Subject: Motion control camera crane on track, four a year

Hello,

We are a motion control service company. We send rigs out with our own crew, and we build and repair them ourselves. We need a camera crane on a track: a powered dolly that raises a film camera on a pan and tilt head and drives its focus. It must repeat a move so closely that separate passes can be laid over each other. We would build four a year.

The payload is 25 kg. The centre of mass can lie 100 mm above the lens axis, and the lens axis is 126 mm above the camera's base. The base takes two 3/8-16 UNC screws 170 mm apart. The lens rods are 19 mm, 104 mm apart, and the lens gear is module 0.8 with 128 teeth.

Controlled travel:
- track: at least 3.2 m, at 1 m/s
- lift: at least 450 mm, at 0.3 m/s, with a lens height of 1.7 m inside that range
- pan: 150 degrees each way; tilt: 40 degrees each way; both at 90 degrees/s
- focus: 270 degrees, 1 N m at the lens ring, 180 degrees/s

It works indoors on dusty stage floors that are up to 10 mm out of level. No length of track may exceed 3 m. With the arm off, the dolly must pass a 1.0 m door. Track, rig and camera together must stay under 250 kg. Our floor case holds the drives and the computer, and supplies 72 V and 24 V, 1,500 W in all.

If power fails or someone hits a stop, nothing may run on or sink. Emergency stops follow ISO 13850, one on the rig and one with the operator. Crews must be able to service it on location with hand tools.

This is a middle-priced machine: repeatability comes first, but we have to earn its cost back.

We have mills, lathes, saws and a welding bench. Our suppliers do castings, sheet work, mouldings, gears, extrusions, printed parts, circuit boards, plating and anodising.

Regards,
Workshop manager

**Design reasoning**

**What moves, and how hard it pulls**

I start from estimated masses: camera cradle 7 kg, outer arm of the head 15 kg, lifting stage with boom 39 kg, dolly with column 95 kg. With 25 kg of payload, the head carries 47 kg, the lift 86 kg and the wheels 181 kg.

The lift holds 86 × 9.81 = 844 N. A camera whose mass lies 100 mm above the tilt axis asks 245 × 0.1 × sin 45° = 17 N m. With the pan axis 745 mm ahead of the column, the head gives 47 × 9.81 × 0.745 = 343 N m; boom and swung arm bring this to about 400. A stop from 1 m/s in an estimated 180 mm is 2.8 m/s². At full height that adds 86 × 2.8 × 1.65 = 397 N m at the deck. I design the column for 800 N m.

**A column, not a jib**

A pivoting jib of 745 mm would draw the camera back by 35 mm at each end of a 450 mm rise. It would also need about 47 × 745 / 600 = 58 kg of counterweight on a 600 mm tail, for which the mass limit has little room. A vertical column keeps the path straight. The pan axis stays behind the foremost wheels, so no counterweight is needed.

**Track length, traction and tipping**

The dolly is 1,270 mm long over its buffers. Each limit switch trips 225 mm before contact, which leaves room for the 180 mm stop. So 3.2 m of travel needs 4.92 m of rail. Two 2.67 m lengths give 5.34 m.

The rail is an aluminium I section, 75 mm high. Its longest span between wedges is 660 mm, where a front bogie's 800 N in a hard stop bends it by about 0.06 mm. Pine wedges rise from 2 to 32 mm, with a flat at the nominal 20 mm.

A driven wheel pair carries about 444 N, so at a friction of 0.3 it slips at 133 N. I need 200 N for 1.1 m/s². A fixed toothed belt can't slip: two idlers wrap it 66 degrees round a 44-tooth pulley, so eight teeth carry the pull. Through the 5:1 gearbox the motor gives 200 × 0.035 / 5 = 1.4 N m at 1,364 rpm.

Side rollers on eccentric bushes grip the left rail, and the right side floats, so gauge errors can't jam it. Keeper discs run 1 mm under the rail heads against tipping. Turned to their flats, they let the dolly lift off.

**Lifting without droop**

The stage is a 70 mm square steel tube, wall 8, on two size 20 guide rails. At full lift it stands 672 mm above the upper blocks. The 400 N m turns its top by 400,000 × 672 / (210,000 × 1.15 million) = 1.1 mrad, or 0.8 mm at the camera. In aluminium it would be 2.5 mm.

A 25 × 10 ball screw turns at 1,800 rpm for 0.3 m/s. The rated 1,100 N needs 1.9 N m at 90% efficiency, and the peak of 1,700 N needs 3.0; the servo gives 4. A 4 N m brake sits on the screw itself, so it can still stop and hold the load if the belt breaks. It holds 4 × 2π / 0.01 = 2,500 N.

Four struts take the column's moment to feet 508 mm apart. Without them, 800 N m would pull 2.9 kN on each screw of a 136 mm square. Right- and left-hand threads let each strut set the column plumb.

**A boom that drops before the head**

The boom is 100 mm square aluminium tube, wall 6. As a straight cantilever of 651 mm it bends about 0.2 mm under the head; a 60 mm tube with a 4 mm wall would bend over 1 mm. A welded drop of 212 mm brings the lowest controlled lens height to 1,518 mm. A straight boom would start at 1,730 mm and miss 1.7 m.

Four hand knobs clamp the boom, and two set screws press it against one wall of its saddle. It leaves 592 mm of tube behind the saddle.

**Holding aim with the current off**

A yoke on both sides would have to span the camera and keep two bearings in line. I carry the camera from one side, on a crossed roller ring that takes the overhang. The cranked outer arm is 50 mm tube, wall 4. Its upright leg carries 85 N m at 9 MPa.

Strain-wave reducers have no backlash but can be driven backwards, so each axis would need a brake. I use a one-start worm, 100:1. Its lead angle of 3.3 degrees is below the resting friction angle of about 6, so it holds at rest. An eccentric cartridge brings the hardened steel worm into the bronze wheel until the play is gone.

At 40% efficiency, 40 N m asks 1.0 N m of the motor at 1,500 rpm. The size 34 stepper is rated 2.2 N m; what remains at that speed must be measured. The same unit serves pan and tilt. For focus, the bought motor's 0.5 N m becomes 1.6 through 40 and 128 teeth.

**Nine leads through two turning axes**

Eight 5 mm leads round a ninth fill 22.2 mm of the 24 mm pan bore. Five go on through tilt. They unplug at the head beam and at a line coupling, so boom and head come off. The loom's slack lies in a deck tray, and one screw-locked umbilical runs to the floor case. No drive plug fits an encoder, switch or camera socket.

**Making four a year**

No mould or casting pattern pays at this number. Most flat pieces are laser-cut; most fitted ones are milled or turned from 6061. Rail and column are sawn extrusions; boom and arm are mitred tubes, welded where stress is low. Wheels are acetal on sealed bearings. Motors, guides, screw, belts, brakes and roller rings are bought.

**Assembly and service**

1. Wedge and join the track, then build the bogies under the deck.
2. Build the stage, screw and foot, lower the column over them, and shim the guides.
3. Fit collar, bellows and saddle, bolt the column to the deck, then plumb it with the struts.
4. Set the dolly on its rails, turn the keepers in and tension the belt.
5. Clamp the boom, set the head on its dowels, balance the camera and plug in.

Grease reaches nut and guide blocks through ports in the column. The lift belt is seen through a hatch, but it encircles the screw: to change it, camera and head come off, and the stage is eased down onto its two foot buffers before the bearing housing is lowered. The buffers then carry 39 × 9.81 = 383 N, so the stage doesn't hang on the screw. If the belt has broken, the motor's hand wheel can't hold the stage: it must come down by short presses of the brake's lever, with nobody under the boom.

**Check against the brief**

- Track travel: met, 3.62 m between limits. Longest length: met, 2.70 m over end plate, screw heads and dowels.
- Lift: met, 505 mm between limits, lens at 1,518 to 2,023 mm.
- Pan, tilt, focus travel: met, 170 and 45 degrees each way, and 300 degrees.
- Payload: met in the stage tube, 800,000 × 35 / 1.15 million = 24 MPa of 235; welds, guide blocks and roller rings must still be worked out, and the drives are to be tested with it.
- Speeds: lift met by calculation; track, pan and tilt to be tested, as steppers lose torque with speed; focus too, as its gear motor has no rated speed yet and needs 96 rpm.
- Camera, rods and lens gear: met; the camera slides 46 mm for balance.
- Floor: met in height, 10 to 30 mm of the wedges' 2 to 32. Off the nominal height the rail bears on its foot's edge: how far it sinks into the pine must be worked out, or the wedge given a pad.
- Door: met, 871 mm over the keepers and the cable clip.
- Mass: to be weighed. The pieces add up to 230 kg with an 18 kg camera, and a 25 kg camera makes that 237 kg. This leaves 13 kg for the cables, so the margin is thin.
- Power: to be tested. Rated loads at the motor shafts and the 24 V side come to about 1,070 W before motor losses, but the 72 V drives' rated currents at once would be 26 × 72 = 1,872 W. The controller therefore holds the four drives to 18 A together, by slowing the whole move: with 192 W on the 24 V side, that is 18 × 72 + 192 = 1,488 W. Whether all axes reach full speed at once within it is part of the test.
- Stop buttons: met in number, one on the deck's junction box and one hand-held at the operator's place. The deck's still needs a yellow background.
- Stopping and holding: not shown yet. The track's brake needs at least 181 × 2.8 × 0.035 / 5 = 3.5 N m, but its torque isn't specified; a worm that creeps or runs on needs a brake on its motor. Stopping distances, creep under vibration and ISO 13850 are to be tested.
- Repeatability: to be tested, after belt stretch, gear play and bending are added up at the lens. Refitting the head can shift its aim by about 1.5 arcminutes, so it needs a fresh reference.
- Dust: bellows cover the lift, but breathe unfiltered air through the belt hatch, whose vents need a filter that isn't in the model yet; to be tested.
- Hand-tool service: met for greasing, adjustment and belts, with the lift belt as the slow job; pressed-in bearings need the workshop, so a box of spares travels with each rig, bearings already fitted: two wheels, a side roller, a steady for the top of the ball screw with its pads milled to that rig's stage, the screw's bearing housing, and a worm with shims for its end float and the bronze wheel that it was run in with. This adds to the rig's cost.
- Cost: not costed; before release the pieces must be priced, with the extrusion dies for rail and column.

design.py (build123d, millimetres) builds the pieces and their assembly, and ends with product, the parts list, where each made piece names the folder of its shop programs. Its other words: bodies: what moves as one, the first standing still; joins: how the copies of a body hold; joints: a tree, each at 0 in the pose drawn; stops: copies that meet at the end of a range; couples: gears, screws, belts and cables; cables: drawn only; order: each copy with the way it comes from, and how far; show: about six seconds of the product at work; beside: lies by the product; slings: cloth or cord fast to two bodies; bends: pressed aside as the other moves; carries: the load of its use; yearly: how many are made in a year; spec: the ratings, loads, sizes and flows of such a product; drives: what moves each axis; tools: tool points with their payload. Part 1 of 5:

FILE: design.py
"""Motion control camera crane: ladder track, dolly, lifting column, clamped boom and a worm-geared pan and tilt head."""
import math
from functools import cache

from build123d import *


# Metric screws. Cap screws are of class 10.9, and every thread that isn't set by hand gets a medium thread locker.
PITCH = {3: 0.5, 4: 0.7, 5: 0.8, 6: 1, 8: 1.25, 10: 1.5}
CORE = {3: 2.5, 4: 3.3, 5: 4.2, 6: 5, 8: 6.8, 10: 8.5}
CLEAR = {3: 3.4, 4: 4.5, 5: 5.5, 6: 6.6, 8: 9, 10: 11}
SPOTFACE = {4: 8, 5: 10, 6: 11, 8: 15, 10: 18}
CAP_HEAD = {3: (5.5, 2.5), 4: (7, 3), 5: (8.5, 4), 6: (10, 5), 8: (13, 6), 10: (16, 8)}  # head, key
BUTTON_HEAD = {3: (5.7, 2), 4: (7.6, 2.5), 5: (9.5, 3), 6: (10.5, 4), 8: (14, 5)}
WASHERS = {4: (9, 4.3, 0.8), 6: (12, 6.4, 1.6), 8: (16, 8.4, 1.6)}  # ISO 7089
BEARINGS = {6001: (12, 28, 8, 17.1), 6002: (15, 32, 9, 20.4)}  # sealed; bore, outside, width, over the inner ring
LEAD_IN = 0.5
TIGHT_IN_ACETAL, TIGHT_IN_ALUMINIUM = 0.08, 0.04  # bearing seats are so much under size, and each has a shoulder
SENSOR_PITCH = 1  # M8 x 1 and M12 x 1 inductive switches, M16 x 1 and M20 x 1 sockets
NIPPLE = (6, 5.5, 1)  # DIN 71412 grease nipples: thread, its length and its pitch

# Track
GAUGE = 610
RAIL_Z, RAIL_H, RAIL_L = 20, 75, 2670
RAIL_HEAD, RAIL_WEB, RAIL_FOOT = (32, 14), 12, (56, 8)
RAIL_TOP = RAIL_Z + RAIL_H
JOINT_Y = 2035  # where the two sections meet
TRACK_ENDS = (JOINT_Y - RAIL_L, JOINT_Y + RAIL_L)
TIE, TIE_Z, TIE_L = 20, 40, GAUGE - RAIL_WEB
TIE_YS = [105 + 755 * k for k in range(4)]  # from the joint
DOWEL_Z, END_SCREW_ZS = 88, (45, 88)
FISHPLATE = (260, 20, 5)
END_PLATE, END_PLATE_Z = (644, 76, 12), 70
WEDGE_L, WEDGE_W, WEDGE_TIP, WEDGE_H = 300, 40, 2, 32
WEDGE_SEAT = (145, 180)
WEDGE_YS = [4460, 4140, 3800, 3430, 3005, 2820, 2620, 2230, 1890, 1780, 1660, 1000, 550, 0, -480]
WEDGE_X = GAUGE / 2 - RAIL_FOOT[0] / 2 + WEDGE_SEAT[1]  # its tip
ANCHOR, ANCHOR_GAP, ANCHOR_SCREWS = (30, 60, 44), 4, 24  # across, along, high; take-up that is left; draw screws apart
ANCHOR_JAW, JAW_T = 40, 6
JAW_HOLES = [(y, z) for y in (30, 50) for z in (-17, 17)]
JAW_GROOVE = (3, 2.2)  # wide and deep, for the belt's teeth
CAM, CAM_SCREWS, CAM_END, CAM_Z = (250, 18, (RAIL_HEAD[0] - RAIL_WEB) / 2), 170, 155, 65  # a limit cam on the left rail's web, its middle so far from the end

# HTD 5M belts
BELT_PITCH, BELT_BACK, BELT_LAND = 5, 1.2, 0.6  # back and land lie either side of the pitch line
BELT_TOOTH = [(0.6, 1.9), (1.1, 1.5), (1.4, 0.9), (1.5, 0)]  # half a tooth: along, below the land
BELT_T = BELT_BACK + BELT_LAND
TRACK_BELT_W, BELT_Z, BELT_WRAP, BELT_SPAN = 25, 80, 66, 18  # the belt runs so far free between idler and pulley
TRACK_PULLEY = dict(teeth=44, face=32, hole=20, hub=(40, 10), key=6, set_screw=5)  # its flanges pass through the gearbox's pilot bore
LIFT_PULLEY = dict(teeth=30, face=17, hub=(36, 8), key=6)
HEAD_PULLEY = dict(teeth=16, face=11, hole=10, hub=(20, 8), set_screw=4)
PULLEY_FLANGE = 1.5

# Dolly
DECK_Z, DECK_T, DECK_X, DECK_YS = 180, 20, 330, (-385, 620)  # all behind the ears
DECK_TOP = DECK_Z + DECK_T
EAR_X, EAR_Y, REAR_BAY = 238, 855, (190, -240)
DECK_WINDOWS = [(s * x, y, w, h) for s in (-1, 1) for x, y, w, h in ((200, -35, 160, 310), (210, 450, 140, 270))]  # middle and size
BEAM, BEAM_X, BEAM_Y, BEAM_PITCH = (16, 860, 40), 300, 235, 200  # stiffeners under the deck
BOGIE, BOGIE_YS, BOGIE_SCREWS = (85, 170, 80), (-290, 760), (24, 120)
WHEEL_D, WHEEL_W, WHEEL_WEB, WHEEL_BASE, WHEEL_SPACER = 60, 30, 24, 100, 2.5
WHEEL_Z, BOGIE_Z = RAIL_TOP + WHEEL_D / 2, DECK_Z - BOGIE[2]
BOGIE_SLOT, BOGIE_SLOT_H = WHEEL_W + 2 * WHEEL_SPACER, 60
AXLE_D, AXLE_THREAD, WHEEL_FLOAT = 12, 16, 0.2  # ISO 7379 shoulder screws, M10
ROLLER_D, ROLLER_LIP, ECCENTRIC = 36, 2, (17, 14, 0.8)  # the bush's head, its flats and its throw
ROLLER_X = (RAIL_HEAD[0] + ROLLER_D) / 2
ROLLER_DROP, KEEPER_D, KEEPER_T, KEEPER_BOSS, KEEPER_HOLE = 8, 48, 4, (15.4, 4), 8.2  # the keeper runs 1 under the rail's head
KEEPER_FLAT = 17
BUMPER_T, BUMPER_SCREWS, BUMPER_Z, BUFFER_X = 5, (60, 140), 82, 34
SWITCH_T, SWITCH_HOLES, SWITCH_Y, SWITCH_GAP = 5, [(-15, 160), (15, 160)], 55, 2
TRACK_BUFFER, LIFT_BUFFER, FOOT_BUFFER = (25, 20, 6, 18), (15, 8, 4, 6), (25, 20, 6, 10)  # rubber across and high, stud and its length
DRIVE_Y, DRIVE_PLATE, DRIVE_POSTS, POST_D = 520, (180, 160, 20), (150, 130), 20
DRIVE_Z = BELT_Z + WHEEL_W / 2 + WHEEL_SPACER
POST_L = DECK_Z - DRIVE_Z - DRIVE_PLATE[2]
GEARBOX, GEARBOX_PILOT, GEARBOX_BOLTS = (90, 95), 80, 100  # size 90 planetary gearbox
TRACK_MOTOR = (86, 80, 45, 24)  # NEMA 34: square, long, brake, encoder
PULLEY_R, IDLER_R = TRACK_PULLEY["teeth"] * BELT_PITCH / (2 * math.pi) - BELT_LAND + BELT_T / 2, (WHEEL_D + BELT_T) / 2  # to the belt's middle
HALF_WRAP = math.radians(BELT_WRAP / 2)
IDLER_Y = (PULLEY_R + IDLER_R) * math.sin(HALF_WRAP) + BELT_SPAN * math.cos(HALF_WRAP)
PULLEY_X = (PULLEY_R + IDLER_R) * math.cos(HALF_WRAP) - BELT_SPAN * math.sin(HALF_WRAP) - IDLER_R
TRAY_XS, TRAY_YS, TRAY_T, TRAY_LIP = (95, 480), (-195, 115), 3, 45  # on the deck's right side
TRAY_SCREWS, CLIP_AT = (195, 200, 205, -15), (70, 14)  # apart and their middle; the umbilical's clip on the lip
UMBILICAL_D, CLIP, CLIP_REACH = 22, (15, 2.8, 2), (20, 27.5)  # DIN 3016 clip: wide, band with liner, legs; to its screw and to its end

# Junction box
BOX, BOX_AT, BOX_T, BOX_FOOT = (230, 215, 211), (-10, 257.5), 3, 28
BOX_WALL_H, BOX_SIDE_L, BOX_SIDE_FOOT, BOX_LIP = BOX[2] - 2 * BOX_T - 1, BOX[1] - 2 * BOX_T - 1, 45, 30
LIP_HOLES, STOP_HOLE = [(x, BOX[2] - 21) for x in (-90, 90)], 22.3  # the stop button's hole is that of IEC 60947-5-1
BOX_SCREWS, HOOD_SCREWS = (160, 140), (180, BOX[1] + 32)
SOCKET_ROWS = {35: 16, 70: 16, 105: 20}  # height and shell, on both side walls
SOCKETS = [(y, z, shell) for z, shell in SOCKET_ROWS.items() for y in (-60, 0, 60)]
# Shell, poles and amperes of each kind of socket. A plug fits its own kind only, so no drive's output can reach an encoder, a switch or the camera.
# The bulkhead's couplers all have one shell, so no two kinds on it have the same number of poles.
CODINGS = {"Video": (16, 1, 1), "Camera": (16, 2, 10), "Limit": (16, 3, 5), "Run": (16, 6, 5), "Shutter": (16, 5, 5), "Focus": (16, 7, 5), "Encoder": (16, 8, 3),
           "Head": (20, 4, 10), "Brake": (20, 5, 10), "Lift": (20, 6, 10), "Track": (20, 7, 10), "Pendant": (20, 8, 5)}
WALL_CODINGS = {-1: ("Limit", "Limit", "Limit", "Limit", "Encoder", "Encoder", "Brake", "Pendant", "Track"), 1: ("Encoder", "Encoder", "Camera", "Focus", "Run", "Video", "Head", "Head", "Lift")}
SOCKET_PLAY, SOCKET_BACK, PLUG_END, CLINCH_HOLE = 0.4, 14, 52, 6.4
MAIN_SOCKET, MAIN_CUT_OUT, MAIN_SCREWS = (-45, 150), (82, 35), (103, 32)  # bulkhead housing size 16 B on the far wall
MAIN_HOUSING, MAIN_PLUG = (93, 43, 29), (56, 32, 80)  # the hood of its plug: high, the height and the reach of its gland
MAIN_LOCKS, MAIN_EAR = [(0, -29), (0, 29)], (16, 7)  # two locking screws; their ears, across and thick
STATION, STATION_AT, FLOOR_PLUG_AT = (68, 53), (1000, -350), (1100, -700)  # the hand-held stop and the floor case's plug lie beside the track
TOP_SOCKET, STOP_BUTTON = (-69, -7), (60, 0)
LATCH, LATCH_AT = (40, 42, 3), (-95, 182)
LATCH_HOLES = [(10, -10), (-10, 10)]
BOARD, BOARD_HOLES, BOARD_Z = (120, 80, 1.6), (110, 70), 10
TERMINALS = [(x, y) for y in (-30, 30) for x in (-39, -13, 13, 39)]

# Column
COLUMN, COLUMN_WALL, COLUMN_R, COLUMN_RIB, COLUMN_TOP = 160, 5, 8, 26, 1146
SEAM, SEAM_X = (2, 1), 17
COLUMN_SEAT, SEAT_PLAY, CORNER_RELIEF = 159, 0.2, 1.5  # the extrusion is milled to this size from the collar up
NUT_PORT_Z, NUT_PORT, BLOCK_PORT_D = 560, (20, 1.5), 18  # for the grease gun, in the far wall
FOOT_H, FOOT, FOOT_NOSE, FOOT_SPIGOT, SPIGOT_D = 54, 164, 112, 3, 148
COLUMN_Z = DECK_TOP + FOOT_H
COLUMN_SCREWS, BELT_POCKET, NUT_WELL = 136, (64, 40), 72
MOTOR_Y, MOTOR_SLIDE = -162.5, (-1.5, 8)  # a 475 belt on two pulleys of 30 teeth; the motor slides to take it and to tension it
BELT_SLOT, HATCH_T, HATCH_SCREWS = 60, 2, [(-42, -100), (42, -100), (0, -206)]  # the lift's belt is reached through the deck
VENT_D, VENTS = 10, [(x, -76 - 14 * k) for x in (-21, -7, 7, 21) for k in range(7)]  # the bellows breathes through column, belt pocket and hatch
FOOT_SCREWS = [(x * 68, y * 38) for x in (-1, 1) for y in (-1, 1)] + [(x * 43, MOTOR_Y) for x in (-1, 1)]
LIFT_MOTOR, MOTOR_CAP, MOTOR_NOTCH = (110, 201), 23, 20  # NEMA 42
NEMA42 = dict(bolts=88.9, pilot=55.5, shaft=19, flange=12)
REAR_SHAFT = 12
TERMINAL_BOX, ENCODER_SOCKET = 16, 6  # they stand so far off the motor's right side and its cap's left
HAND_WHEEL_Z = COLUMN_Z + LIFT_MOTOR[1] + MOTOR_CAP + 4
HAND_WHEEL, GRIP, FLUTES, FLUTE_R, SET_SCREW_Z = (82, 14), (67, 19, 35), 8, 7, 7  # skirt; grip across, from, to
COLLAR_Z, COLLAR_H, COLLAR, COLLAR_FACE = 880, 35, 196, 112
FORK_W, FORK_H, FORK_REACH, FORK_STEP, FORK_SLOT, FORK_LEAD_IN = 34, 27, 153, 118, 12.4, 1
EYE_R, EYE_Z, PIN_HOLE = 139, 891, 8.1  # the struts' upper eyes lie on the diagonals
STRUT_LEAN, STRUT_L, STRUT_D, STRUT_WALL = 19.5, 660, 25, 3  # eye to eye
PLUG_START, PLUG_CONE, PLUG_TIP, PLUG_THREAD = 24, 55, 16, (20, 1, 20)  # M20 x 1, 20 long
TOMMY_HOLE = (5, 12)  # in the lower plug: across, from its shoulder
STRUT_TUBE_L = STRUT_L - 2 * (PLUG_START + PLUG_CONE)
LOW_EYE_R = EYE_R + STRUT_L * math.sin(math.radians(STRUT_LEAN))
LOW_EYE_H = EYE_Z - STRUT_L * math.cos(math.radians(STRUT_LEAN)) - DECK_TOP
STRUT_FOOT, STRUT_FOOT_SCREWS = (94, 14), 72
DIAGONALS = (45, 135, 225, 315)

# Lift
LIFT_RANGE = (-110, 490)
SADDLE_Z = 1286
STAGE, STAGE_WALL, STAGE_R, STAGE_Z, STAGE_SCREWS = 70, 8, 12, 391, 57.4
STAGE_FLANGE, SADDLE_SCREWS = (90, 144, 12), (56, 122)
GUIDE_SHIM = 0.5  # the stage's sides are milled so much, and shims are picked to fill the column
STAGE_SEAT = STAGE / 2 - GUIDE_SHIM
STAGE_L = SADDLE_Z - STAGE_FLANGE[2] - STAGE_Z
BRACKET = (146, 82, 16)
BRACKET_Z = STAGE_Z - BRACKET[2]
GUIDE_L, GUIDE_ZS = 870, [15 + 60 * k for k in range(15)]  # size 20 profile rail
GUIDE_H, BLOCK, BLOCK_HOLES, BLOCK_ZS = 30, (44, 77.5), (32, 36), (924, 1104)
GUIDE_PLATE, GUIDE_CHANNEL = (92, 20), 10
GUIDE_PLATE_Z = STAGE_Z + LIFT_RANGE[1] + LIFT_BUFFER[1]
GUIDE_SCREW_Y, COLLAR_SCREW_Z, GUIDE_SCREW_ZS = 34, 906, (960, 1040, 1125)
SHIM_TAB, SHIM_NOSE, PLATE_LEAD_IN = (112, 12), 8, 1  # the tab's ears lie on the column's top
FOOT_BUFFER_X, BUFFER_WELL = 55, (30, 12)
LIFT_LIMITS, LIFT_RUN_OUT = (18, -18), (60, 35)  # lower and upper switch: x, and how far before the buffers each trips
FLAG_W, FLAG_LS, FLAG_T, FLAG_SCREWS = 52, (48, 22), 6, [(-6, 11), (12, 36)]  # with the bracket, it keeps each switch tripped up to the buffers
LIFT_LIMIT_ZS = (BRACKET_Z + LIFT_RANGE[0] + LIFT_RUN_OUT[0], STAGE_Z + FLAG_LS[1] + LIFT_RANGE[1] - LIFT_RUN_OUT[1])
BLOCK_NIPPLE = (11.5, 32)  # in an end cap's side: above the rail's seat, from the block's middle
SCREW_D, SCREW_LEAD, SCREW_Z, SCREW_L = 25, 10, 236, 715
BALL_NUT, BALL_NUT_FLANGE, BALL_NUT_BOLTS = (40, 85), (62, 48, 12), 51
JOURNAL, LOCK_THREAD, BRAKE_END = 20, (143, 155), (14, 114)
LIFT_PULLEY_L = LIFT_PULLEY["face"] + 2 * PULLEY_FLANGE + LIFT_PULLEY["hub"][1]
TAPER = (20, 47, 15.25)  # 30204
HOUSING_Z, HOUSING_D, HOUSING_BORE, HOUSING_FLANGE, HOUSING_SHOULDER = 142, 84, 41, (120, 12), (183, 188)
HOUSING_TOP, HOUSING_SCREWS = DECK_TOP + 3, (84, 52)
SPACER_Z, SPACER_SHIELD = HOUSING_SHOULDER[1] + TAPER[2], (56, 0.6, 2)  # across, above the cone, thick
SCREW_SEAL, SEAL_Z = (30, 52, 7), 160  # DIN 3760 lip seal between the bearings and the brake
SLEEVE_L, SLINGER, SLINGER_NOTCHES = 14, (48, 3), 6
SLEEVE_Z = HOUSING_SHOULDER[0] - TAPER[2] - SLEEVE_L
DRAIN_D, DRAIN_Z = 4, 2.6
PULSE_Z, PULSE_GAP, PULSE_SPOT = SLEEVE_Z + SLINGER[1] / 2, 1, (16, 40)  # the switch's spot face: across, from the axis
BRAKE, BRAKE_BOLTS, BRAKE_ANGLE, BRAKE_LEVER = (87, 42.3), 72, 20, (24, 56, 250)  # its lever: from the flange, from the axis, long
STEADY, STEADY_RELIEF, STEADY_LEAD_IN = (STAGE - 2 * STAGE_WALL - 0.4, 14, 28), (20, 2.5), 1.5
BELLOWS, PLEAT_DEPTH, PLEATS, PLEAT_LEAST, CUFF, BELLOWS_WALL = 206, 17, 33, 5, 3, 1.5  # a pleat opens to 26
FRAME, FRAME_T, FRAME_OPENING = 204, 3, 164
FRAME_HOLES, SEAT_HOLES = [[(x * a, y * b) for a, b in ((38, out), (out, 20)) for x in (-1, 1) for y in (-1, 1)] for out in (93, 90)]
SEAT_SINK = 4.4
BELLOWS_Z = COLLAR_Z + COLLAR_H + FRAME_T
BELLOWS_H = SADDLE_Z - FRAME_T - BELLOWS_Z

# Boom
BOOM, BOOM_WALL, BOOM_R, BOOM_Z, BOOM_REAR = 100, 6, 12, 1360, -690
POST_Y, HEAD_BEAM_Z, HEAD_BEAM_END, HEAD_BEAM_MITRE = 250, 1148, 812, 35  # the drop post
SADDLE_H, SADDLE_CORNERS, SADDLE_SCALLOP = 50, ((102, 70), (64, 98)), (18, 80, 16)
SADDLE_LEDGE = (4, 12)  # deep, high
CHANNEL_XS, CHANNEL_R, CHANNEL_Z = (-BOOM / 2, BOOM / 2 + 1.5), 8, BOOM_Z - BOOM / 2 - SADDLE_Z
SIDE_CLAMP_Y, SIDE_CLAMP_Z, SIDE_CLAMP_THREAD = 53, 43, 20  # two set screws press the boom against the channel's left wall
STUDS, STUD_L, STUD_DEPTH, CLAMP_T = (150, 140), 120, 20, 12
PAN_Y = 745
MOUNT, MOUNT_SCREWS, DOWEL, MOUNT_PINS = (190, 10), (56, 100), (8, 20), [(70, 0), (-65, 0)]  # the dowels go in one way only
MOUNT_HOLE, MOUNT_SLOT = DOWEL[0] + 0.02, (DOWEL[0] + 2, DOWEL[0] + 0.04)  # the first dowel's hole; the second's slot: long, wide
MOUNT_Z = HEAD_BEAM_Z + BOOM / 2
BASE, CABLE_BORE = (176, 25), 24
TIE_DOWN, TIE_DOWN_L, TIE_DOWN_THREAD = (30, 1.5), 148, 24  # hollow stud M30 x 1.5
TIE_DOWN_HOLE = TIE_DOWN[0] + 1  # in the mount plate and the head beam
TIE_NUT, TIE_NUT_NOTCHES = (90, 15), 6
BULKHEAD, BULKHEAD_T, BULKHEAD_Y = (30, 76, 136), 3, 440  # an angle on the head beam's right side: foot, wide, high
BULKHEAD_SCREWS, BULKHEAD_HOLES = [(-19, -28), (-19, 28)], [(y, 28 + 30 * k) for k in range(4) for y in (-17, 17)]
COUPLING, COUPLER = (15, 64), (16, 10, 20, 42)  # a line plug with its socket: across, long; a wall coupler: thread, its length, flange, and each plug's end
ARM_COUPLING, ARM_COUPLING_AT, ARM_COUPLING_LEAN = (18, 88), (-357, 700, 1426), -20

# Gear unit, the same for pan and tilt: z is the output axis, the worm lies at +x and the arm at -x
MODULE, WHEEL_TEETH, WORM_D, WORM_L, WHEEL_FACE, BACKLASH = 1.5, 100, 26, 33, 12, 0.04
HELIX = math.degrees(math.asin(MODULE / WORM_D))
WORM_LEAD = math.pi * MODULE / math.cos(math.radians(HELIX))
WHEEL_R = WHEEL_TEETH * WORM_LEAD / (2 * math.pi)
WORM_X = WHEEL_R + WORM_D / 2
THROAT_R, WHEEL_OUTSIDE = WORM_D / 2 + 1.25 * MODULE, 155  # the throat has the radius of the worm's hob
UNIT_T, UNIT_BACK, UNIT_NOSE, UNIT_W, NOSE_R, SIDE_T = 60, 86, 112, 164, 12, 4
WHEEL_POCKET, UNIT_FLOOR, FLOOR_HOLE = 156, 22, 72
RING, RING_PROUD, RING_BOLTS, RING_LAND = (35, 95, 15), 1, (45, 83), 58  # crossed roller ring
RIM_BORE, RIM_BOLTS, HUB_FLANGE, HUB_TUBE = 120, 132, (142, 6), 30
HUB_BACK = -(UNIT_T + WHEEL_FACE) / 2 - HUB_FLANGE[1]
HOME_R, HOME_ANGLE, HOME_GROOVE, HOME_GAP = 48, 110, (12, 4), 1
PAN_STOP, TILT_STOP = 172, 47  # the controller keeps 2 degrees off them
STOP_R, STOP_SLEEVE, STOP_SLEEVE_BORE, STOP_GROOVE = 60, (12, 5.5), 7.8, (12.5, 4.5)
LID_T, LID_PILOT, LID_SCREWS, SEAL = 4, 3, 132, (30, 37, 4)
SIDE_SCREWS = (88, 32)
WORM_SHANK, WORM_END, WORM_TAIL, WORM_HOLE = 20, 115, 58, 27  # the tail's bearing lies on the cartridge's shoulder
CARTRIDGE_D, CARTRIDGE_THROW, CARTRIDGE_END, CARTRIDGE_WINDOW = 40, 1, 64, (9, 40)  # the window: from the axis, half its length
CARTRIDGE_STUB, CARTRIDGE_SLOT, CARTRIDGE_SCREW_Y, GREASE_HOLE = 24, (2.5, 3), 44, 8
WORM_SHIM = 0.5  # picked so that the side plate takes all end float out of the worm
KEY, KEY_SCREW_Y, ARM_SCREWS = (25, 6), 42, (42, 84)
CASE_T, CASE_FLOOR, CASE_R, CASE_CORNERS, COVER_T = 30, 6, 31, ((-146, -57), (-31, 25)), 2
CASE_BOLT_R, CASE_ANGLES, CASE_POCKET = 26.5, (11, 101), 40  # its angle about the worm: pan, tilt
HEAD_BELT_C, MOTOR_DROP = 105, 16  # a 290 belt on two pulleys of 16 teeth
CASE_OPENING, CASE_SLIDE = 31, (-1, 5)  # the motor slides to take the belt and to tension it
MOTOR_AT = (-math.sqrt(HEAD_BELT_C ** 2 - MOTOR_DROP ** 2), -MOTOR_DROP)
NEMA34 = dict(bolts=69.6, pilot=73, square=82, flange=8, long=94)
COVER_SCREW_X = -43
CASE_Z = UNIT_W / 2 + SIDE_T
HEAD_PULLEY_Z = CASE_Z + CASE_FLOOR + 1

# Head
PAN_Z = MOUNT_Z + MOUNT[1] + BASE[1] + RING_PROUD  # the pan unit's lower face
ARM, ARM_WALL, ARM_R, ARM_REACH, ARM_KNEE = 50, 4, 10, 304, 182
ARM_FLANGE = (UNIT_T, 104, 10)
ARM_LEG_L, ARM_SLANT_L = ARM_KNEE - UNIT_BACK - ARM_FLANGE[2], (ARM_REACH - ARM_KNEE) * math.sqrt(2)
ARM_Z = PAN_Z + UNIT_T / 2
TILT_X, TILT_Z = UNIT_T / 2 - ARM_REACH, ARM_Z + ARM_REACH
DISC, DISC_PILOT = (140, 8), 28
CRADLE_X, CRADLE_W, CRADLE_R, CRADLE_DROP, CRADLE_SEAT = TILT_X + DISC[1], 60, 8, 138, 11
CRADLE = [(0, 55, 9), (0, -105, 12), (82, -190, 12), (356, -156, 8.5), (356, -CRADLE_DROP, 8.5), (100, -CRADLE_DROP, 12), (44, -82, 12), (19, 55, 9)]
CRADLE_POCKET, CRADLE_POCKET_DEPTH = [(9, -38, 8), (9, -101, 8), (85, -180, 8), (195, -166, 8), (195, -147, 8), (96, -147, 15), (35, -86, 15), (27, -38, 8)], 52
PLATFORM, PLATFORM_X, PLATFORM_SCREWS = (170, 250, 12), 5, (100, 32)
SLOT_X, SLOT_W, SLOT_YS, CAMERA_SCREW_YS = -5, 10, (48, 108), (-100, 70)  # for 3/8-16 UNC camera screws
CAMERA_Z = TILT_Z - CRADLE_DROP + PLATFORM[2]
LENS_X, LENS_H, LENS_D = 20, TILT_Z - CAMERA_Z, 90
ROD_D, ROD_SPAN, ROD_H = 19, 104, 18  # 19 mm studio rods
FOCUS_MODULE, FOCUS_TEETH, FOCUS_Y, FOCUS_W, FOCUS_ANGLE = 0.8, (40, 128), 130, 8, -45
FOCUS_C = FOCUS_MODULE * sum(FOCUS_TEETH) / 2
FOCUS_AT = (LENS_X + FOCUS_C * math.cos(math.radians(FOCUS_ANGLE)), LENS_H + FOCUS_C * math.sin(math.radians(FOCUS_ANGLE)))
FOCUS_SHAFT, FOCUS_HUB, FOCUS_BACKLASH = 6, (16, 18), 0.1

UP, DOWN, RIGHT, LEFT, FAR, NEAR = (0, 0, 1), (0, 0, -1), (1, 0, 0), (-1, 0, 0), (0, 1, 0), (0, -1, 0)
ON_FACE, BELOW = (Align.CENTER, Align.CENTER, Align.MIN), (Align.CENTER, Align.CENTER, Align.MAX)
SIDES = (-1, 1)


# ---------------------------------------------------------------- Patterns and features

def facing(at, normal, x=None):
    return Plane(at, x_dir=x, z_dir=normal).location


def grid(dx, dy, x=0, y=0):
    return [(x + i * dx / 2, y + j * dy / 2) for i in SIDES for j in SIDES]


def polar(r, angle):
    return r * math.cos(math.radians(angle)), r * math.sin(math.radians(angle))


def bolt_circle(d, count, first=0):
    return [polar(d / 2, first + 360 * k / count) for k in range(count)]


def level(points, z, normal=UP):
    """Places on a level face."""
    return [facing((x, y, z), normal, RIGHT) for x, y in points]


def outline(*corners):
    """A face through corners (x, y) or (x, y, radius)."""
    points, edges, ends = [Vector(c[:2]) for c in corners], [], []
    for k, (corner, p) in enumerate(zip(corners, points)):
        a, b = (points[k - 1] - p).normalized(), (points[(k + 1) % len(points)] - p).normalized()
        r, half = (*corner, 0)[2], math.acos(a.dot(b)) / 2
        ends.append((p + a * (r / math.tan(half)), p + (a + b).normalized() * (r / math.sin(half) - r), p + b * (r / math.tan(half)), r))
    for (_, _, last, _), (first, middle, after, r) in zip(ends[-1:] + ends, ends):
        edges += [Edge.make_line(last, first)] * ((last - first).length > 1e-6) + ([Edge.make_three_point_arc(first, middle, after)] if r else [])
    face = Face(Wire(edges))
    return face if face.normal_at().Z > 0 else -face


def mirrored(half):
    """The corners of an outline that is the same on both sides of x = 0."""
    return [*half, *[(-c[0], *c[1:]) for c in half[::-1]]]


def turned(*profile, mode=Mode.ADD):
    """Revolves (radius, z) corners about z."""
    with BuildSketch(Plane.XZ) as half:
        Polygon(*profile, align=None)
    revolve(half.sketch, axis=Axis.Z, mode=mode)


def bore(d, depth, lead_in=0):
    Cylinder(d / 2, depth, align=BELOW, mode=Mode.SUBTRACT)
    if lead_in:
        Cone(d / 2, d / 2 + lead_in, lead_in, align=BELOW, mode=Mode.SUBTRACT)


def tapped(m, depth):
    """A blind thread, drilled three pitches deeper."""
    bore(m, depth)
    bore(CORE[m], depth + 3 * PITCH[m])


def counterbored(m, through, sink):
    bore(CLEAR[m], through)
    bore(SPOTFACE[m], sink)


def countersunk(m, through):
    """For an ISO 10642 head."""
    bore(CLEAR[m], through, 1.12 * m - CLEAR[m] / 2)


def keyway(d, width, length, z):
    """A DIN 6885 keyway on the +x side of a shaft along z."""
    with BuildSketch(Plane.YZ.offset(d / 2 - 0.6 * width)) as slot:
        with Locations((0, z)):
            SlotOverall(length, width, rotation=90)
    extrude(slot.sketch, amount=width, mode=Mode.SUBTRACT)


def arc_groove(r, wide, start, end, z, depth):
    """Sunk from the height z, between the centres of its round ends; a negative depth goes down."""
    with BuildSketch(Plane.XY.offset(z)) as groove:
        SlotArc(Edge.make_three_point_arc(*[polar(r, a) for a in (start, (start + end) / 2, end)]), wide)
    extrude(groove.sketch, amount=depth, dir=UP, mode=Mode.SUBTRACT)


def gear_face(module, teeth, pitch_r, backlash, shift=0):
    """Involute teeth of 20 degrees, one of them on +x; shift moves the hob outward."""
    base, middle = pitch_r * math.cos(math.radians(20)), pitch_r + shift
    tip, root, thicker = middle + module, middle - 1.25 * module, 2 * shift * math.tan(math.radians(20)) - backlash
    involute = lambda r: math.tan(math.acos(min(base / r, 1))) - math.acos(min(base / r, 1))
    half = lambda r: math.degrees(math.pi / (2 * teeth) + thicker / (2 * pitch_r) + involute(pitch_r) - involute(r))
    edges = []
    for k in range(teeth):
        at = lambda r, side, k=k: polar(r, 360 * k / teeth + side * half(r))
        edges += [Edge.make_three_point_arc(at(root, -1), at(middle, -1), at(tip, -1)), Edge.make_line(at(tip, -1), at(tip, 1)),
                  Edge.make_three_point_arc(at(tip, 1), at(middle, 1), at(root, 1)), Edge.make_line(at(root, 1), at(root, -1, k + 1))]
    return Face(Wire(edges))


def square_tube(side, wall, r, length, start=0, end=0):
    """Along z from 0; a mitre moves its end by tan(angle) times x."""
    with BuildPart() as tube:
        with BuildSketch(Plane.XY.offset(-side)):
            RectangleRounded(side, side, r)
            RectangleRounded(side - 2 * wall, side - 2 * wall, r - wall, mode=Mode.SUBTRACT)
        extrude(amount=length + 2 * side)
        split(bisect_by=Plane((0, 0, 0), z_dir=(-math.tan(math.radians(start)), 0, 1)))
        split(bisect_by=Plane((0, 0, length), z_dir=(math.tan(math.radians(end)), 0, -1)))
    return tube.part


def sleeve(d, hole, length):
    with BuildPart() as ring:
        Cylinder(d / 2, length, align=ON_FACE)
        Hole(hole / 2)
    return ring.part


# ---------------------------------------------------------------- Track

CAM_YS = [RAIL_L - CAM_END + s * CAM_SCREWS / 2 for s in SIDES]


def rail_section():
    (head, head_t), (foot, foot_t), web = RAIL_HEAD, RAIL_FOOT, RAIL_WEB
    return outline(*mirrored([(foot / 2, 0, 0.5), (foot / 2, foot_t, 1), (web / 2, foot_t, 1), (web / 2, RAIL_H - head_t, 1), (head / 2, RAIL_H - head_t, 1), (head / 2, RAIL_H, 1)]))


def make_rail():
    """Runs along y from the joint."""
    with BuildPart() as rail:
        with BuildSketch(Plane.XZ):
            add(rail_section())
        extrude(amount=-RAIL_L)
        with Locations(*[facing((RAIL_WEB / 2, y, TIE_Z - RAIL_Z), RIGHT) for y in TIE_YS]):
            bore(CLEAR[8], RAIL_WEB)
        with Locations(*[facing((RAIL_WEB / 2, y, CAM_Z - RAIL_Z), RIGHT) for y in CAM_YS]):
            bore(5, RAIL_WEB)
        with Locations(*[facing((0, RAIL_L, z - RAIL_Z), FAR) for z in END_SCREW_ZS]):
            tapped(6, 16)
        with Locations(facing((0, 0, DOWEL_Z - RAIL_Z), NEAR)):
            bore(6, 13)
    return rail.part


def make_tie():
    with BuildPart() as tie:
        Box(TIE_L, TIE, TIE)
        with Locations(*[facing((s * TIE_L / 2, 0, 0), (s, 0, 0)) for s in SIDES]):
            tapped(8, 21)
    return tie.part


def make_fishplate():
    with BuildPart() as plate:
        with BuildSketch():
            RectangleRounded(*FISHPLATE[:2], 3)
            with GridLocations(2 * TIE_YS[0], 1, 2, 1):
                Circle(CLEAR[8] / 2, mode=Mode.SUBTRACT)
        extrude(amount=FISHPLATE[2])
    return plate.part


def make_limit_cam():
    """Trips the dolly's limit switch 225 before the buffers; the motor's brake stops it from full speed in 180. It is flush with the rail's head, so the switch passes the head when the dolly is lifted."""
    with BuildPart() as cam:
        with BuildSketch():
            RectangleRounded(*CAM[:2], 3)
        extrude(amount=CAM[2])
        with Locations(*[(s * CAM_SCREWS / 2, 0, CAM[2]) for s in SIDES]):
            countersunk(5, CAM[2])
    return cam.part


END_HOLES = [(s * GAUGE / 2, z - END_PLATE_Z) for s in SIDES for z in END_SCREW_ZS]
DRAW_HOLES = [(0, BELT_Z - END_PLATE_Z + s * ANCHOR_SCREWS / 2) for s in SIDES]


def make_end_plate():
    with BuildPart() as plate:
        with BuildSketch():
            RectangleRounded(*END_PLATE[:2], 3)
        extrude(amount=END_PLATE[2])
        with Locations(*level(END_HOLES + DRAW_HOLES, END_PLATE[2])):
            bore(CLEAR[6], END_PLATE[2])
    return plate.part


def make_belt_anchor():
    """Two draw screws pull it toward the end plate at y = 0; the belt lies on the step at x = 0."""
    with BuildPart() as anchor:
        with Locations((0, ANCHOR[1] / 2, 0)):
            Box(*ANCHOR)
        with Locations((BELT_T / -2, ANCHOR[1] - ANCHOR_JAW - 1, 0)):
            Box(ANCHOR[0], ANCHOR[1], ANCHOR[2], align=(Align.MIN, Align.MIN, Align.CENTER), mode=Mode.SUBTRACT)
        with Locations(*[facing((0, 0, s * ANCHOR_SCREWS / 2), NEAR) for s in SIDES]):
            tapped(6, 15)
        with Locations(*[facing((BELT_T / -2, y, z), RIGHT) for y, z in JAW_HOLES]):
            bore(4, ANCHOR[0])
    return anchor.part


JAW_TEETH = [(k + 0.5) * BELT_PITCH for k in range(ANCHOR_JAW // BELT_PITCH)]  # from the belt's end


def make_belt_jaw():
    """Its underside is grooved for the belt's teeth."""
    wide, deep = JAW_GROOVE
    with BuildPart() as jaw:
        with BuildSketch():
            RectangleRounded(ANCHOR_JAW, ANCHOR[2], 2)
            with Locations(*[(y - ANCHOR[1] + ANCHOR_JAW / 2, z) for y, z in JAW_HOLES]):
                Circle(CLEAR[4] / 2, mode=Mode.SUBTRACT)
        extrude(amount=JAW_T)
        with BuildSketch(Plane.XZ):
            with Locations(*[(x - ANCHOR_JAW / 2, 0) for x in JAW_TEETH]):
                SlotOverall(2 * deep, wide, rotation=90)
        extrude(amount=ANCHOR[2], both=True, mode=Mode.SUBTRACT)
    return jaw.part


def make_wedge():
    """Lies on its side; the tip is at the origin."""
    with BuildPart() as wedge:
        with BuildSketch():
            Polygon((0, 0), (WEDGE_L, 0), (WEDGE_L, WEDGE_H), (WEDGE_SEAT[1], RAIL_Z), (WEDGE_SEAT[0], RAIL_Z), (0, WEDGE_TIP), align=None)
        extrude(amount=WEDGE_W / 2, both=True)
    return wedge.part


# ---------------------------------------------------------------- Dolly

BOGIES = [(s * GAUGE / 2, y) for s in SIDES for y in BOGIE_YS]
BOGIE_BOLTS = [p for x, y in BOGIES for p in grid(*BOGIE_SCREWS, x, y)]
BEAM_BOLTS = [(s * BEAM_X, BEAM_Y + k * BEAM_PITCH) for s in SIDES for k in range(-2, 3)]
POSTS = grid(*DRIVE_POSTS, 0, DRIVE_Y)
STRUT_FOOT_BOLTS = [polar(LOW_EYE_R + s * STRUT_FOOT_SCREWS / 2, a) for a in DIAGONALS for s in SIDES]
IDLERS = [(-IDLER_R, s * IDLER_Y) for s in SIDES]


def make_deck():
    with BuildPart() as deck:
        with BuildSketch():
            add(outline(*mirrored([(*REAR_BAY, 30), (REAR_BAY[0], DECK_YS[0], 15), (DECK_X, DECK_YS[0], 15), (DECK_X, EAR_Y, 15), (EAR_X, EAR_Y, 15), (EAR_X, DECK_YS[1], 30)])))
            for x, y, w, h in DECK_WINDOWS:
                with Locations((x, y)):
                    RectangleRounded(w, h, 25, mode=Mode.SUBTRACT)
            Circle(HOUSING_FLANGE[0] / 2 + 2, mode=Mode.SUBTRACT)
            SlotCenterPoint((0, MOTOR_Y / 2), (0, 0), BELT_SLOT, mode=Mode.SUBTRACT)
            with Locations((PULLEY_X, DRIVE_Y)):
                RectangleRounded(GEARBOX[0] + 6, GEARBOX[0] + 6, 10, mode=Mode.SUBTRACT)
        extrude(amount=DECK_T)
        with Locations(*level(BOGIE_BOLTS + BEAM_BOLTS + POSTS, DECK_T)):
            counterbored(8, DECK_T, 9)
        with Locations(*level(STRUT_FOOT_BOLTS, DECK_T)):
            bore(8, DECK_T)
        with Locations(*level(FOOT_SCREWS, DECK_T)):
            bore(CLEAR[10], DECK_T)
        with Locations(*level(HATCH_SCREWS, DECK_T)):
            bore(5, DECK_T)
        with Locations(*level(grid(*BOX_SCREWS, *BOX_AT) + grid(*HOOD_SCREWS, *BOX_AT) + grid(*TRAY_SCREWS), DECK_T)):
            tapped(5, 11)
        with Locations(*level(grid(*BOARD_HOLES, *BOX_AT), DECK_T)):
            tapped(3, 10)
    return deck.part


def make_belt_hatch():
    """Under the deck; it comes off to see, feel and change the lift's belt."""
    half, (ear_x, ear_y), tail = BELT_SLOT / 2 + 3, HATCH_SCREWS[1], HATCH_SCREWS[2][1] - 8
    with BuildPart() as hatch:
        with BuildSketch():
            add(outline(*mirrored([(half, tail, 10), (half, ear_y - 8, 3), (ear_x + 8, ear_y - 8, 4), (ear_x + 8, ear_y + 8, 4), (half, ear_y + 8, 3), (half, -HOUSING_D / 2 - 2, 3)])))
            for holes, d in ((VENTS, VENT_D), (HATCH_SCREWS, CLEAR[5])):
                with Locations(*holes):
                    Circle(d / 2, mode=Mode.SUBTRACT)
        extrude(amount=HATCH_T)
    return hatch.part


def make_cable_tray():
    """The loom's bight lies on it, and its lip holds the umbilical outside the wedges."""
    (x0, x1), (y0, y1), t = TRAY_XS, TRAY_YS, TRAY_T
    with BuildPart() as tray:
        with BuildSketch(Plane.XZ.offset(-y1)):
            add(outline((x1, 0, 2 * t), (x1, TRAY_LIP), (x1 - t, TRAY_LIP), (x1 - t, t, t), (x0, t), (x0, 0)))
        extrude(amount=y1 - y0)
        with Locations(*level(grid(*TRAY_SCREWS), t)):
            bore(CLEAR[5], t)
        with Locations(facing((x1, CLIP_AT[0], CLIP_AT[1] + CLIP_REACH[0]), RIGHT)):
            bore(CLEAR[6], t)
    return tray.part


def make_deck_beam():
    with BuildPart() as beam:
        Box(*BEAM, align=BELOW)
        with GridLocations(1, BEAM_PITCH, 1, len(BEAM_BOLTS) // 2):
            tapped(8, 16)
    return beam.part


def make_bogie():
    """A channel over two wheels. The axles go in from -x."""
    with BuildPart() as bogie:
        Box(*BOGIE, align=ON_FACE)
        Box(BOGIE_SLOT, BOGIE[1], BOGIE_SLOT_H, align=ON_FACE, mode=Mode.SUBTRACT)
        with Locations(*[facing((-BOGIE[0] / 2, s * WHEEL_BASE / 2, WHEEL_Z - BOGIE_Z), LEFT) for s in SIDES]):
            bore(AXLE_D, BOGIE[0] / 2, LEAD_IN)
            bore(10, BOGIE[0])
        with Locations(*level(grid(*BOGIE_SCREWS), BOGIE[2])):
            bore(8, BOGIE[2] - BOGIE_SLOT_H)
        with Locations(*level([(s * ROLLER_X, 0) for s in SIDES], 0, DOWN)):
            tapped(8, 20)
        with Locations(*[facing((BOGIE[0] / 2, y, z - BOGIE_Z), RIGHT) for y, z in SWITCH_HOLES]):
            tapped(6, 13)
        with Locations(*[facing((s * BUMPER_SCREWS[0] / 2, e * BOGIE[1] / 2, BUMPER_SCREWS[1] - BOGIE_Z), (0, e, 0)) for s in SIDES for e in SIDES]):
            tapped(6, 13)
    return bogie.part


def make_wheel():
    """Also the belt's idler. Two 6001 bearings seat against the web."""
    seat, deep = BEARINGS[6001][1] - TIGHT_IN_ACETAL, BEARINGS[6001][2]
    half = [(WHEEL_WEB / 2, WHEEL_W / 2 - deep), (seat / 2, WHEEL_W / 2 - deep), (seat / 2, WHEEL_W / 2 - LEAD_IN), (seat / 2 + LEAD_IN, WHEEL_W / 2), (WHEEL_D / 2 - 1, WHEEL_W / 2), (WHEEL_D / 2, WHEEL_W / 2 - 1)]
    with BuildPart() as wheel:
        turned(*half, *[(r, -z) for r, z in half[::-1]])
    return wheel.part


def make_wheel_spacer():
    return sleeve(16, AXLE_D + 0.1, WHEEL_SPACER - WHEEL_FLOAT / 2)


def make_wheel_sleeve():
    """Stands between the bearings' inner rings."""
    return sleeve(16, AXLE_D + 0.1, WHEEL_W - 2 * BEARINGS[6001][2])


def make_roller_tyre():
    """Hangs on its 6001 bearing by the lip, which lies below z = 0."""
    seat, end, c = (BEARINGS[6001][1] - TIGHT_IN_ACETAL) / 2, BEARINGS[6001][2] + ROLLER_LIP, LEAD_IN
    with BuildPart() as tyre:
        turned((WHEEL_WEB / 2, -ROLLER_LIP), (ROLLER_D / 2, -ROLLER_LIP), (ROLLER_D / 2, end), (seat + c, end), (seat, end - c), (seat, 0), (WHEEL_WEB / 2, 0))
    return tyre.part


def make_eccentric_bush():
    """Turned by a spanner, it brings its side roller up to the rail; the keeper's screw then clamps it."""
    (head, flats, throw), spigot, end = ECCENTRIC, BEARINGS[6001][0] / 2 - 0.01, ROLLER_DROP + BEARINGS[6001][2] - 0.3
    with BuildPart() as bush:
        turned((0, 0), (head / 2, 0), (head / 2, ROLLER_DROP), (spigot, ROLLER_DROP), (spigot, end - 0.3), (spigot - 0.3, end), (0, end))
        with GridLocations(flats + head, 1, 2, 1):
            Box(head, head, ROLLER_DROP - ROLLER_LIP, align=ON_FACE, mode=Mode.SUBTRACT)
        with Locations((0, throw, end)):
            bore(8.1, end)
    return bush.part


def make_keeper_spacer():
    return sleeve(16, KEEPER_HOLE, ROLLER_DROP + BEARINGS[6001][2])


def make_keeper():
    """Reaches under the rail's head, so that the dolly can't tip. With the flats turned to the rails, the dolly lifts straight off."""
    hole, boss, top = KEEPER_HOLE / 2, KEEPER_BOSS[0] / 2, KEEPER_T + KEEPER_BOSS[1]
    with BuildPart() as keeper:
        turned((hole, 0), (KEEPER_D / 2 - LEAD_IN, 0), (KEEPER_D / 2, LEAD_IN), (KEEPER_D / 2, KEEPER_T), (boss, KEEPER_T), (boss, top), (hole, top))
        with Locations((KEEPER_FLAT, 0)):
            Box(KEEPER_D, KEEPER_D, KEEPER_T, align=(Align.MIN, Align.CENTER, Align.MIN), mode=Mode.SUBTRACT)
    return keeper.part


def make_bumper_plate():
    """Guards the wheels, and carries a buffer at +x, inboard. y is the height above the floor."""
    low, high, side, notch = BUMPER_Z - 16, BUMPER_SCREWS[1] + 12, BOGIE[0] / 2, RAIL_HEAD[0] / 2 + 2
    with BuildPart() as plate:
        with BuildSketch():
            add(outline(*mirrored([(notch, RAIL_TOP + 2, 3), (notch, low, 3), (BUFFER_X + 16, low, 3), (BUFFER_X + 16, BOGIE_Z, 3), (side, high, 3)])))
            with Locations((BUFFER_X, BUMPER_Z), *[(s * BUMPER_SCREWS[0] / 2, BUMPER_SCREWS[1]) for s in SIDES]):
                Circle(CLEAR[6] / 2, mode=Mode.SUBTRACT)
        extrude(amount=BUMPER_T / 2, both=True)
    return plate.part


def make_switch_plate():
    """Hangs on a left bogie's inner side, and points a limit switch at the rail's web. y is the height above the floor."""
    (x, z), near, far, low = SWITCH_HOLES[1], SWITCH_Y - 15, SWITCH_Y + 15, CAM_Z - 11
    with BuildPart() as plate:
        with BuildSketch():
            add(outline((-x - 10, z + 10, 4), (-x - 10, z - 12, 4), (near, BOGIE_Z + 4, 8), (near, low, 4), (far, low, 4), (far, BOGIE_Z + 15, 8), (x + 10, z + 10, 4)))
            with Locations(*SWITCH_HOLES):
                Circle(CLEAR[6] / 2, mode=Mode.SUBTRACT)
        extrude(amount=SWITCH_T / 2, both=True)
        with Locations((SWITCH_Y, CAM_Z, SWITCH_T / 2)):
            bore(12, SWITCH_T)
    return plate.part


GEARBOX_HOLES = [(PULLEY_X + x, y) for x, y in bolt_circle(GEARBOX_BOLTS, 4, 45)]


def make_drive_plate():
    with BuildPart() as plate:
        with BuildSketch():
            RectangleRounded(*DRIVE_PLATE[:2], 12)
        extrude(amount=DRIVE_PLATE[2])
        with Locations((PULLEY_X, 0, DRIVE_PLATE[2])):
            bore(GEARBOX_PILOT, DRIVE_PLATE[2], LEAD_IN)
        with Locations(*level(GEARBOX_HOLES, 0, DOWN)):
            counterbored(6, DRIVE_PLATE[2], 7)
        with Locations(*level(grid(*DRIVE_POSTS), 0, DOWN)):
            counterbored(8, DRIVE_PLATE[2], 9)
        with Locations(*level(IDLERS, 0, DOWN)):
            bore(10, DRIVE_PLATE[2])
    return plate.part


def make_drive_post():
    with BuildPart() as post:
        Cylinder(POST_D / 2, POST_L, align=ON_FACE)
        chamfer(post.edges().filter_by(GeomType.CIRCLE), LEAD_IN)
        with Locations(facing((0, 0, 0), DOWN), Pos(0, 0, POST_L)):
            tapped(8, 16)
    return post.part


def make_box_side():
    """The right one; its foot points inward."""
    w, t = BOX[0] / 2, BOX_T
    with BuildPart() as side:
        with BuildSketch(Plane.XZ):
            add(outline((w, 0, 2 * t), (w, BOX_WALL_H), (w - t, BOX_WALL_H), (w - t, t, t), (w - BOX_SIDE_FOOT, t), (w - BOX_SIDE_FOOT, 0)))
        extrude(amount=BOX_SIDE_L / 2, both=True)
        with Locations(*level(grid(*BOX_SCREWS)[2:], t)):
            bore(CLEAR[5], t)
        for y, z, shell in SOCKETS:
            with Locations(facing((w, y, z), RIGHT)):
                bore(shell + SOCKET_PLAY, t)
    return side.part

def make_box_back():
    w, t = BOX[1] / 2, BOX_T
    with BuildPart() as back:
        with BuildSketch(Plane.YZ):
            add(outline((w - t, BOX_WALL_H), (w - t, 0, 2 * t), (w + BOX_FOOT, 0), (w + BOX_FOOT, t), (w, t, t), (w, BOX_WALL_H)))
        extrude(amount=BOX[0] / 2, both=True)
        with Locations(*level(grid(*HOOD_SCREWS)[1::2], t)):
            bore(CLEAR[5], t)
        for holes, d in ((grid(*MAIN_SCREWS, *MAIN_SOCKET), CLEAR[4]), (LIP_HOLES, CLINCH_HOLE)):
            with Locations(*[facing((x, w, z), FAR) for x, z in holes]):
                bore(d, t)
        with BuildSketch(Plane.XZ.offset(-w)):
            with Locations(MAIN_SOCKET):
                RectangleRounded(*MAIN_CUT_OUT, 3)
        extrude(amount=t, mode=Mode.SUBTRACT)
    return back.part


def make_box_hood():
    """Front and top; its lip reaches over the back."""
    w, h, t = BOX[1] / 2, BOX[2], BOX_T
    with BuildPart() as hood:
        with BuildSketch(Plane.YZ):
            add(outline((t - w, h - t, t), (t - w, 0, 2 * t), (-w - BOX_FOOT, 0), (-w - BOX_FOOT, t), (-w, t, t), (-w, h, 2 * t), (w + t, h, 2 * t), (w + t, h - BOX_LIP), (w, h - BOX_LIP), (w, h - t, t)))
        extrude(amount=BOX[0] / 2, both=True)
        with Locations(*level(grid(*HOOD_SCREWS)[::2], t)):
            bore(CLEAR[5], t)
        for at, d in ((TOP_SOCKET, CODINGS["Shutter"][0] + SOCKET_PLAY), (STOP_BUTTON, STOP_HOLE)):
            with Locations((*at, h)):
                bore(d, t)
        with Locations(*[facing((LATCH_AT[0] + x, -w, LATCH_AT[1] + z), NEAR) for x, z in LATCH_HOLES]):
            bore(CLEAR[5], t)
        with Locations(*[facing((x, w + t, z), FAR) for x, z in LIP_HOLES]):
            bore(CLEAR[5], t)
    return hood.part


def make_corner_plate():
    with BuildPart() as plate:
        with BuildSketch():
            add(outline(*[(x * LATCH[0] / 2, y * LATCH[1] / 2, r) for x, y, r in ((-1, -1, 2), (1, -1, 10), (1, 1, 2), (-1, 1, 2))]))
            with Locations(*LATCH_HOLES):
                Circle(CLEAR[5] / 2, mode=Mode.SUBTRACT)
        extrude(amount=LATCH[2])
    return plate.part


def make_junction_board():
    with BuildPart() as board:
        with BuildSketch():
            Rectangle(*BOARD[:2])
            with GridLocations(*BOARD_HOLES, 2, 2):
                Circle(1.6, mode=Mode.SUBTRACT)
        extrude(amount=BOARD[2])
    return board.part


# ---------------------------------------------------------------- Column

LIFT_MOTOR_HOLES = grid(NEMA42["bolts"], NEMA42["bolts"], 0, MOTOR_Y)
FOOT_BUFFERS = [(s * FOOT_BUFFER_X, 0) for s in SIDES]
BRAKE_HOLES = bolt_circle(BRAKE_BOLTS, 3, -90 - BRAKE_ANGLE)
BLOCK_PORTS = [(s * (STAGE_SEAT + BLOCK_NIPPLE[0]), z - e * BLOCK_NIPPLE[1]) for s in SIDES for e, z in zip(SIDES, BLOCK_ZS)]


def make_column_foot():
    """Carries the column and the motor; the belt runs in a pocket underneath."""
    nose, top = MOTOR_Y - FOOT_NOSE / 2, FOOT_H + FOOT_SPIGOT
    with BuildPart() as foot:
        with BuildSketch():
            add(outline(*mirrored([(FOOT_NOSE / 2, nose, 6), (FOOT_NOSE / 2, -FOOT / 2, 12), (FOOT / 2, -FOOT / 2, 10), (FOOT / 2, FOOT / 2, 10)])))
        extrude(amount=FOOT_H)
        turned((0, FOOT_H), (SPIGOT_D / 2, FOOT_H), (SPIGOT_D / 2, top - 1), (SPIGOT_D / 2 - 1, top), (0, top))
        with BuildSketch():
            SlotCenterPoint((0, MOTOR_Y / 2), (0, 0), BELT_POCKET[0])
        extrude(amount=BELT_POCKET[1], mode=Mode.SUBTRACT)
        with Locations(facing((0, 0, 0), DOWN)):
            bore(HOUSING_FLANGE[0], HOUSING_TOP - DECK_TOP, LEAD_IN)
        with Locations((0, 0, top)):
            bore(NUT_WELL, top - BELT_POCKET[1])
        with BuildSketch(Plane.XY.offset(FOOT_H)):
            SlotCenterPoint((0, MOTOR_Y + sum(MOTOR_SLIDE) / 2), (0, MOTOR_Y + MOTOR_SLIDE[1]), NEMA42["pilot"] + 0.3)
        extrude(amount=BELT_POCKET[1] - FOOT_H, mode=Mode.SUBTRACT)
        with Locations(*level(LIFT_MOTOR_HOLES, FOOT_H)):
            tapped(6, 14)
        with Locations(*level(FOOT_BUFFERS, top)):
            bore(*BUFFER_WELL)
            tapped(FOOT_BUFFER[2], BUFFER_WELL[1] + FOOT_BUFFER[3] + 2)
        with Locations(*level(grid(COLUMN_SCREWS, COLUMN_SCREWS), 0, DOWN)):
            counterbored(8, FOOT_H, 14)
        with Locations(*level(FOOT_SCREWS, 0, DOWN)):
            tapped(10, 22)
        with Locations(*level(grid(*HOUSING_SCREWS), HOUSING_TOP - DECK_TOP, DOWN)):
            tapped(8, 20)
    return foot.part


def make_bearing_housing():
    """Two 30204 bearings, back to back on the shoulder. A lip seal keeps their grease off the brake below, and two holes drain what gets past it."""
    h, (low, high), seat = HOUSING_TOP - HOUSING_Z, [z - HOUSING_Z for z in HOUSING_SHOULDER], (TAPER[1] - TIGHT_IN_ALUMINIUM) / 2
    rim, neck, mouth, ledge, c = HOUSING_FLANGE[0] / 2 - 0.02, h - HOUSING_FLANGE[1], SCREW_SEAL[1] / 2, SEAL_Z + SCREW_SEAL[2] - HOUSING_Z, LEAD_IN
    with BuildPart() as housing:
        turned((mouth + 1, 0), (HOUSING_D / 2 - c, 0), (HOUSING_D / 2, c), (HOUSING_D / 2, neck), (rim, neck), (rim, h - c), (rim - c, h), (seat + c, h), (seat, h - c),
               (seat, high), (HOUSING_BORE / 2, high), (HOUSING_BORE / 2, low), (seat, low), (seat, ledge + c), (seat + c, ledge), (mouth, ledge), (mouth, 1))
        with Locations(*level(grid(*HOUSING_SCREWS), h)):
            bore(CLEAR[8], HOUSING_FLANGE[1])
        with Locations(*level(BRAKE_HOLES, 0, DOWN)):
            tapped(4, 10)
        with Locations(facing((-HOUSING_D / 2, 0, PULSE_Z - HOUSING_Z), LEFT)):
            bore(PULSE_SPOT[0], HOUSING_D / 2 - PULSE_SPOT[1])
            bore(8, HOUSING_D / 2 - mouth + 1)
        with Locations(*[facing((s * HOUSING_D / 2, 0, DRAIN_Z), (s, 0, 0)) for s in SIDES]):
            bore(DRAIN_D, HOUSING_D / 2 - mouth + 1)
    return housing.part


def make_seal_sleeve():
    """The seal runs on it. Its flange throws oil off the shaft, and the notches give the screw's switch its pulses."""
    (d, thick), hole, land = SLINGER, JOURNAL / 2 + 0.02, SCREW_SEAL[0] / 2
    with BuildPart() as ring:
        turned((hole, 0), (d / 2, 0), (d / 2, thick), (land, thick), (land, SLEEVE_L - 1.5), (land - 0.7, SLEEVE_L), (hole + LEAD_IN, SLEEVE_L), (hole, SLEEVE_L - LEAD_IN))
        with PolarLocations(d / 2 + 3, SLINGER_NOTCHES, 30):
            Cylinder(7, thick, align=ON_FACE, mode=Mode.SUBTRACT)
    return ring.part


def make_screw_spacer():
    """Its disc keeps the belt's dust out of the upper bearing."""
    (d, low, thick), hole, hub, long = SPACER_SHIELD, JOURNAL / 2 + 0.05, 14, SCREW_Z - LIFT_PULLEY_L - SPACER_Z
    with BuildPart() as spacer:
        turned((hole, 0), (hub, 0), (hub, low), (d / 2, low), (d / 2, low + thick), (hub, low + thick), (hub, long), (hole, long))
    return spacer.part


def column_section():
    inside, cut = COLUMN / 2 - COLUMN_WALL, COLUMN / 2 - COLUMN_WALL - COLUMN_RIB
    with BuildSketch() as section:
        RectangleRounded(COLUMN, COLUMN, COLUMN_R)
        add(outline(*mirrored([(cut, -inside, 4), (inside, -cut, 4), (inside, cut, 4), (cut, inside, 4)])), mode=Mode.SUBTRACT)
        with GridLocations(2 * SEAM_X, COLUMN, 2, 2):
            Rectangle(SEAM[0], 2 * SEAM[1], mode=Mode.SUBTRACT)
        with GridLocations(COLUMN, 1, 2, 1):
            Rectangle(2 * SEAM[1], SEAM[0], mode=Mode.SUBTRACT)
    return section.sketch


def make_column():
    """With the bellows lifted, the grease gun reaches the guide blocks through four ports; the ball nut has a plugged one."""
    with BuildPart() as column:
        extrude(column_section(), amount=COLUMN_TOP - COLUMN_Z)
        with BuildSketch(Plane.XY.offset(COLLAR_Z - COLUMN_Z)):
            Rectangle(COLLAR, COLLAR)
            Rectangle(COLUMN_SEAT, COLUMN_SEAT, mode=Mode.SUBTRACT)
        extrude(amount=COLUMN_TOP - COLLAR_Z, mode=Mode.SUBTRACT)
        with Locations(*level(grid(COLUMN_SCREWS, COLUMN_SCREWS), 0, DOWN)):
            tapped(8, 22)
        with Locations(*[facing((s * COLUMN / 2, e * GUIDE_SCREW_Y, z - COLUMN_Z), (s, 0, 0)) for s in SIDES for e in SIDES for z in (COLLAR_SCREW_Z, *GUIDE_SCREW_ZS)]):
            bore(CLEAR[6], COLUMN_WALL)
        for places, d in ((zip(LIFT_LIMITS, LIFT_LIMIT_ZS), 12), ([(0, NUT_PORT_Z)], NUT_PORT[0]), (BLOCK_PORTS, BLOCK_PORT_D)):
            with Locations(*[facing((x, COLUMN / 2, z - COLUMN_Z), FAR) for x, z in places]):
                bore(d, COLUMN_RIB)
    return column.part
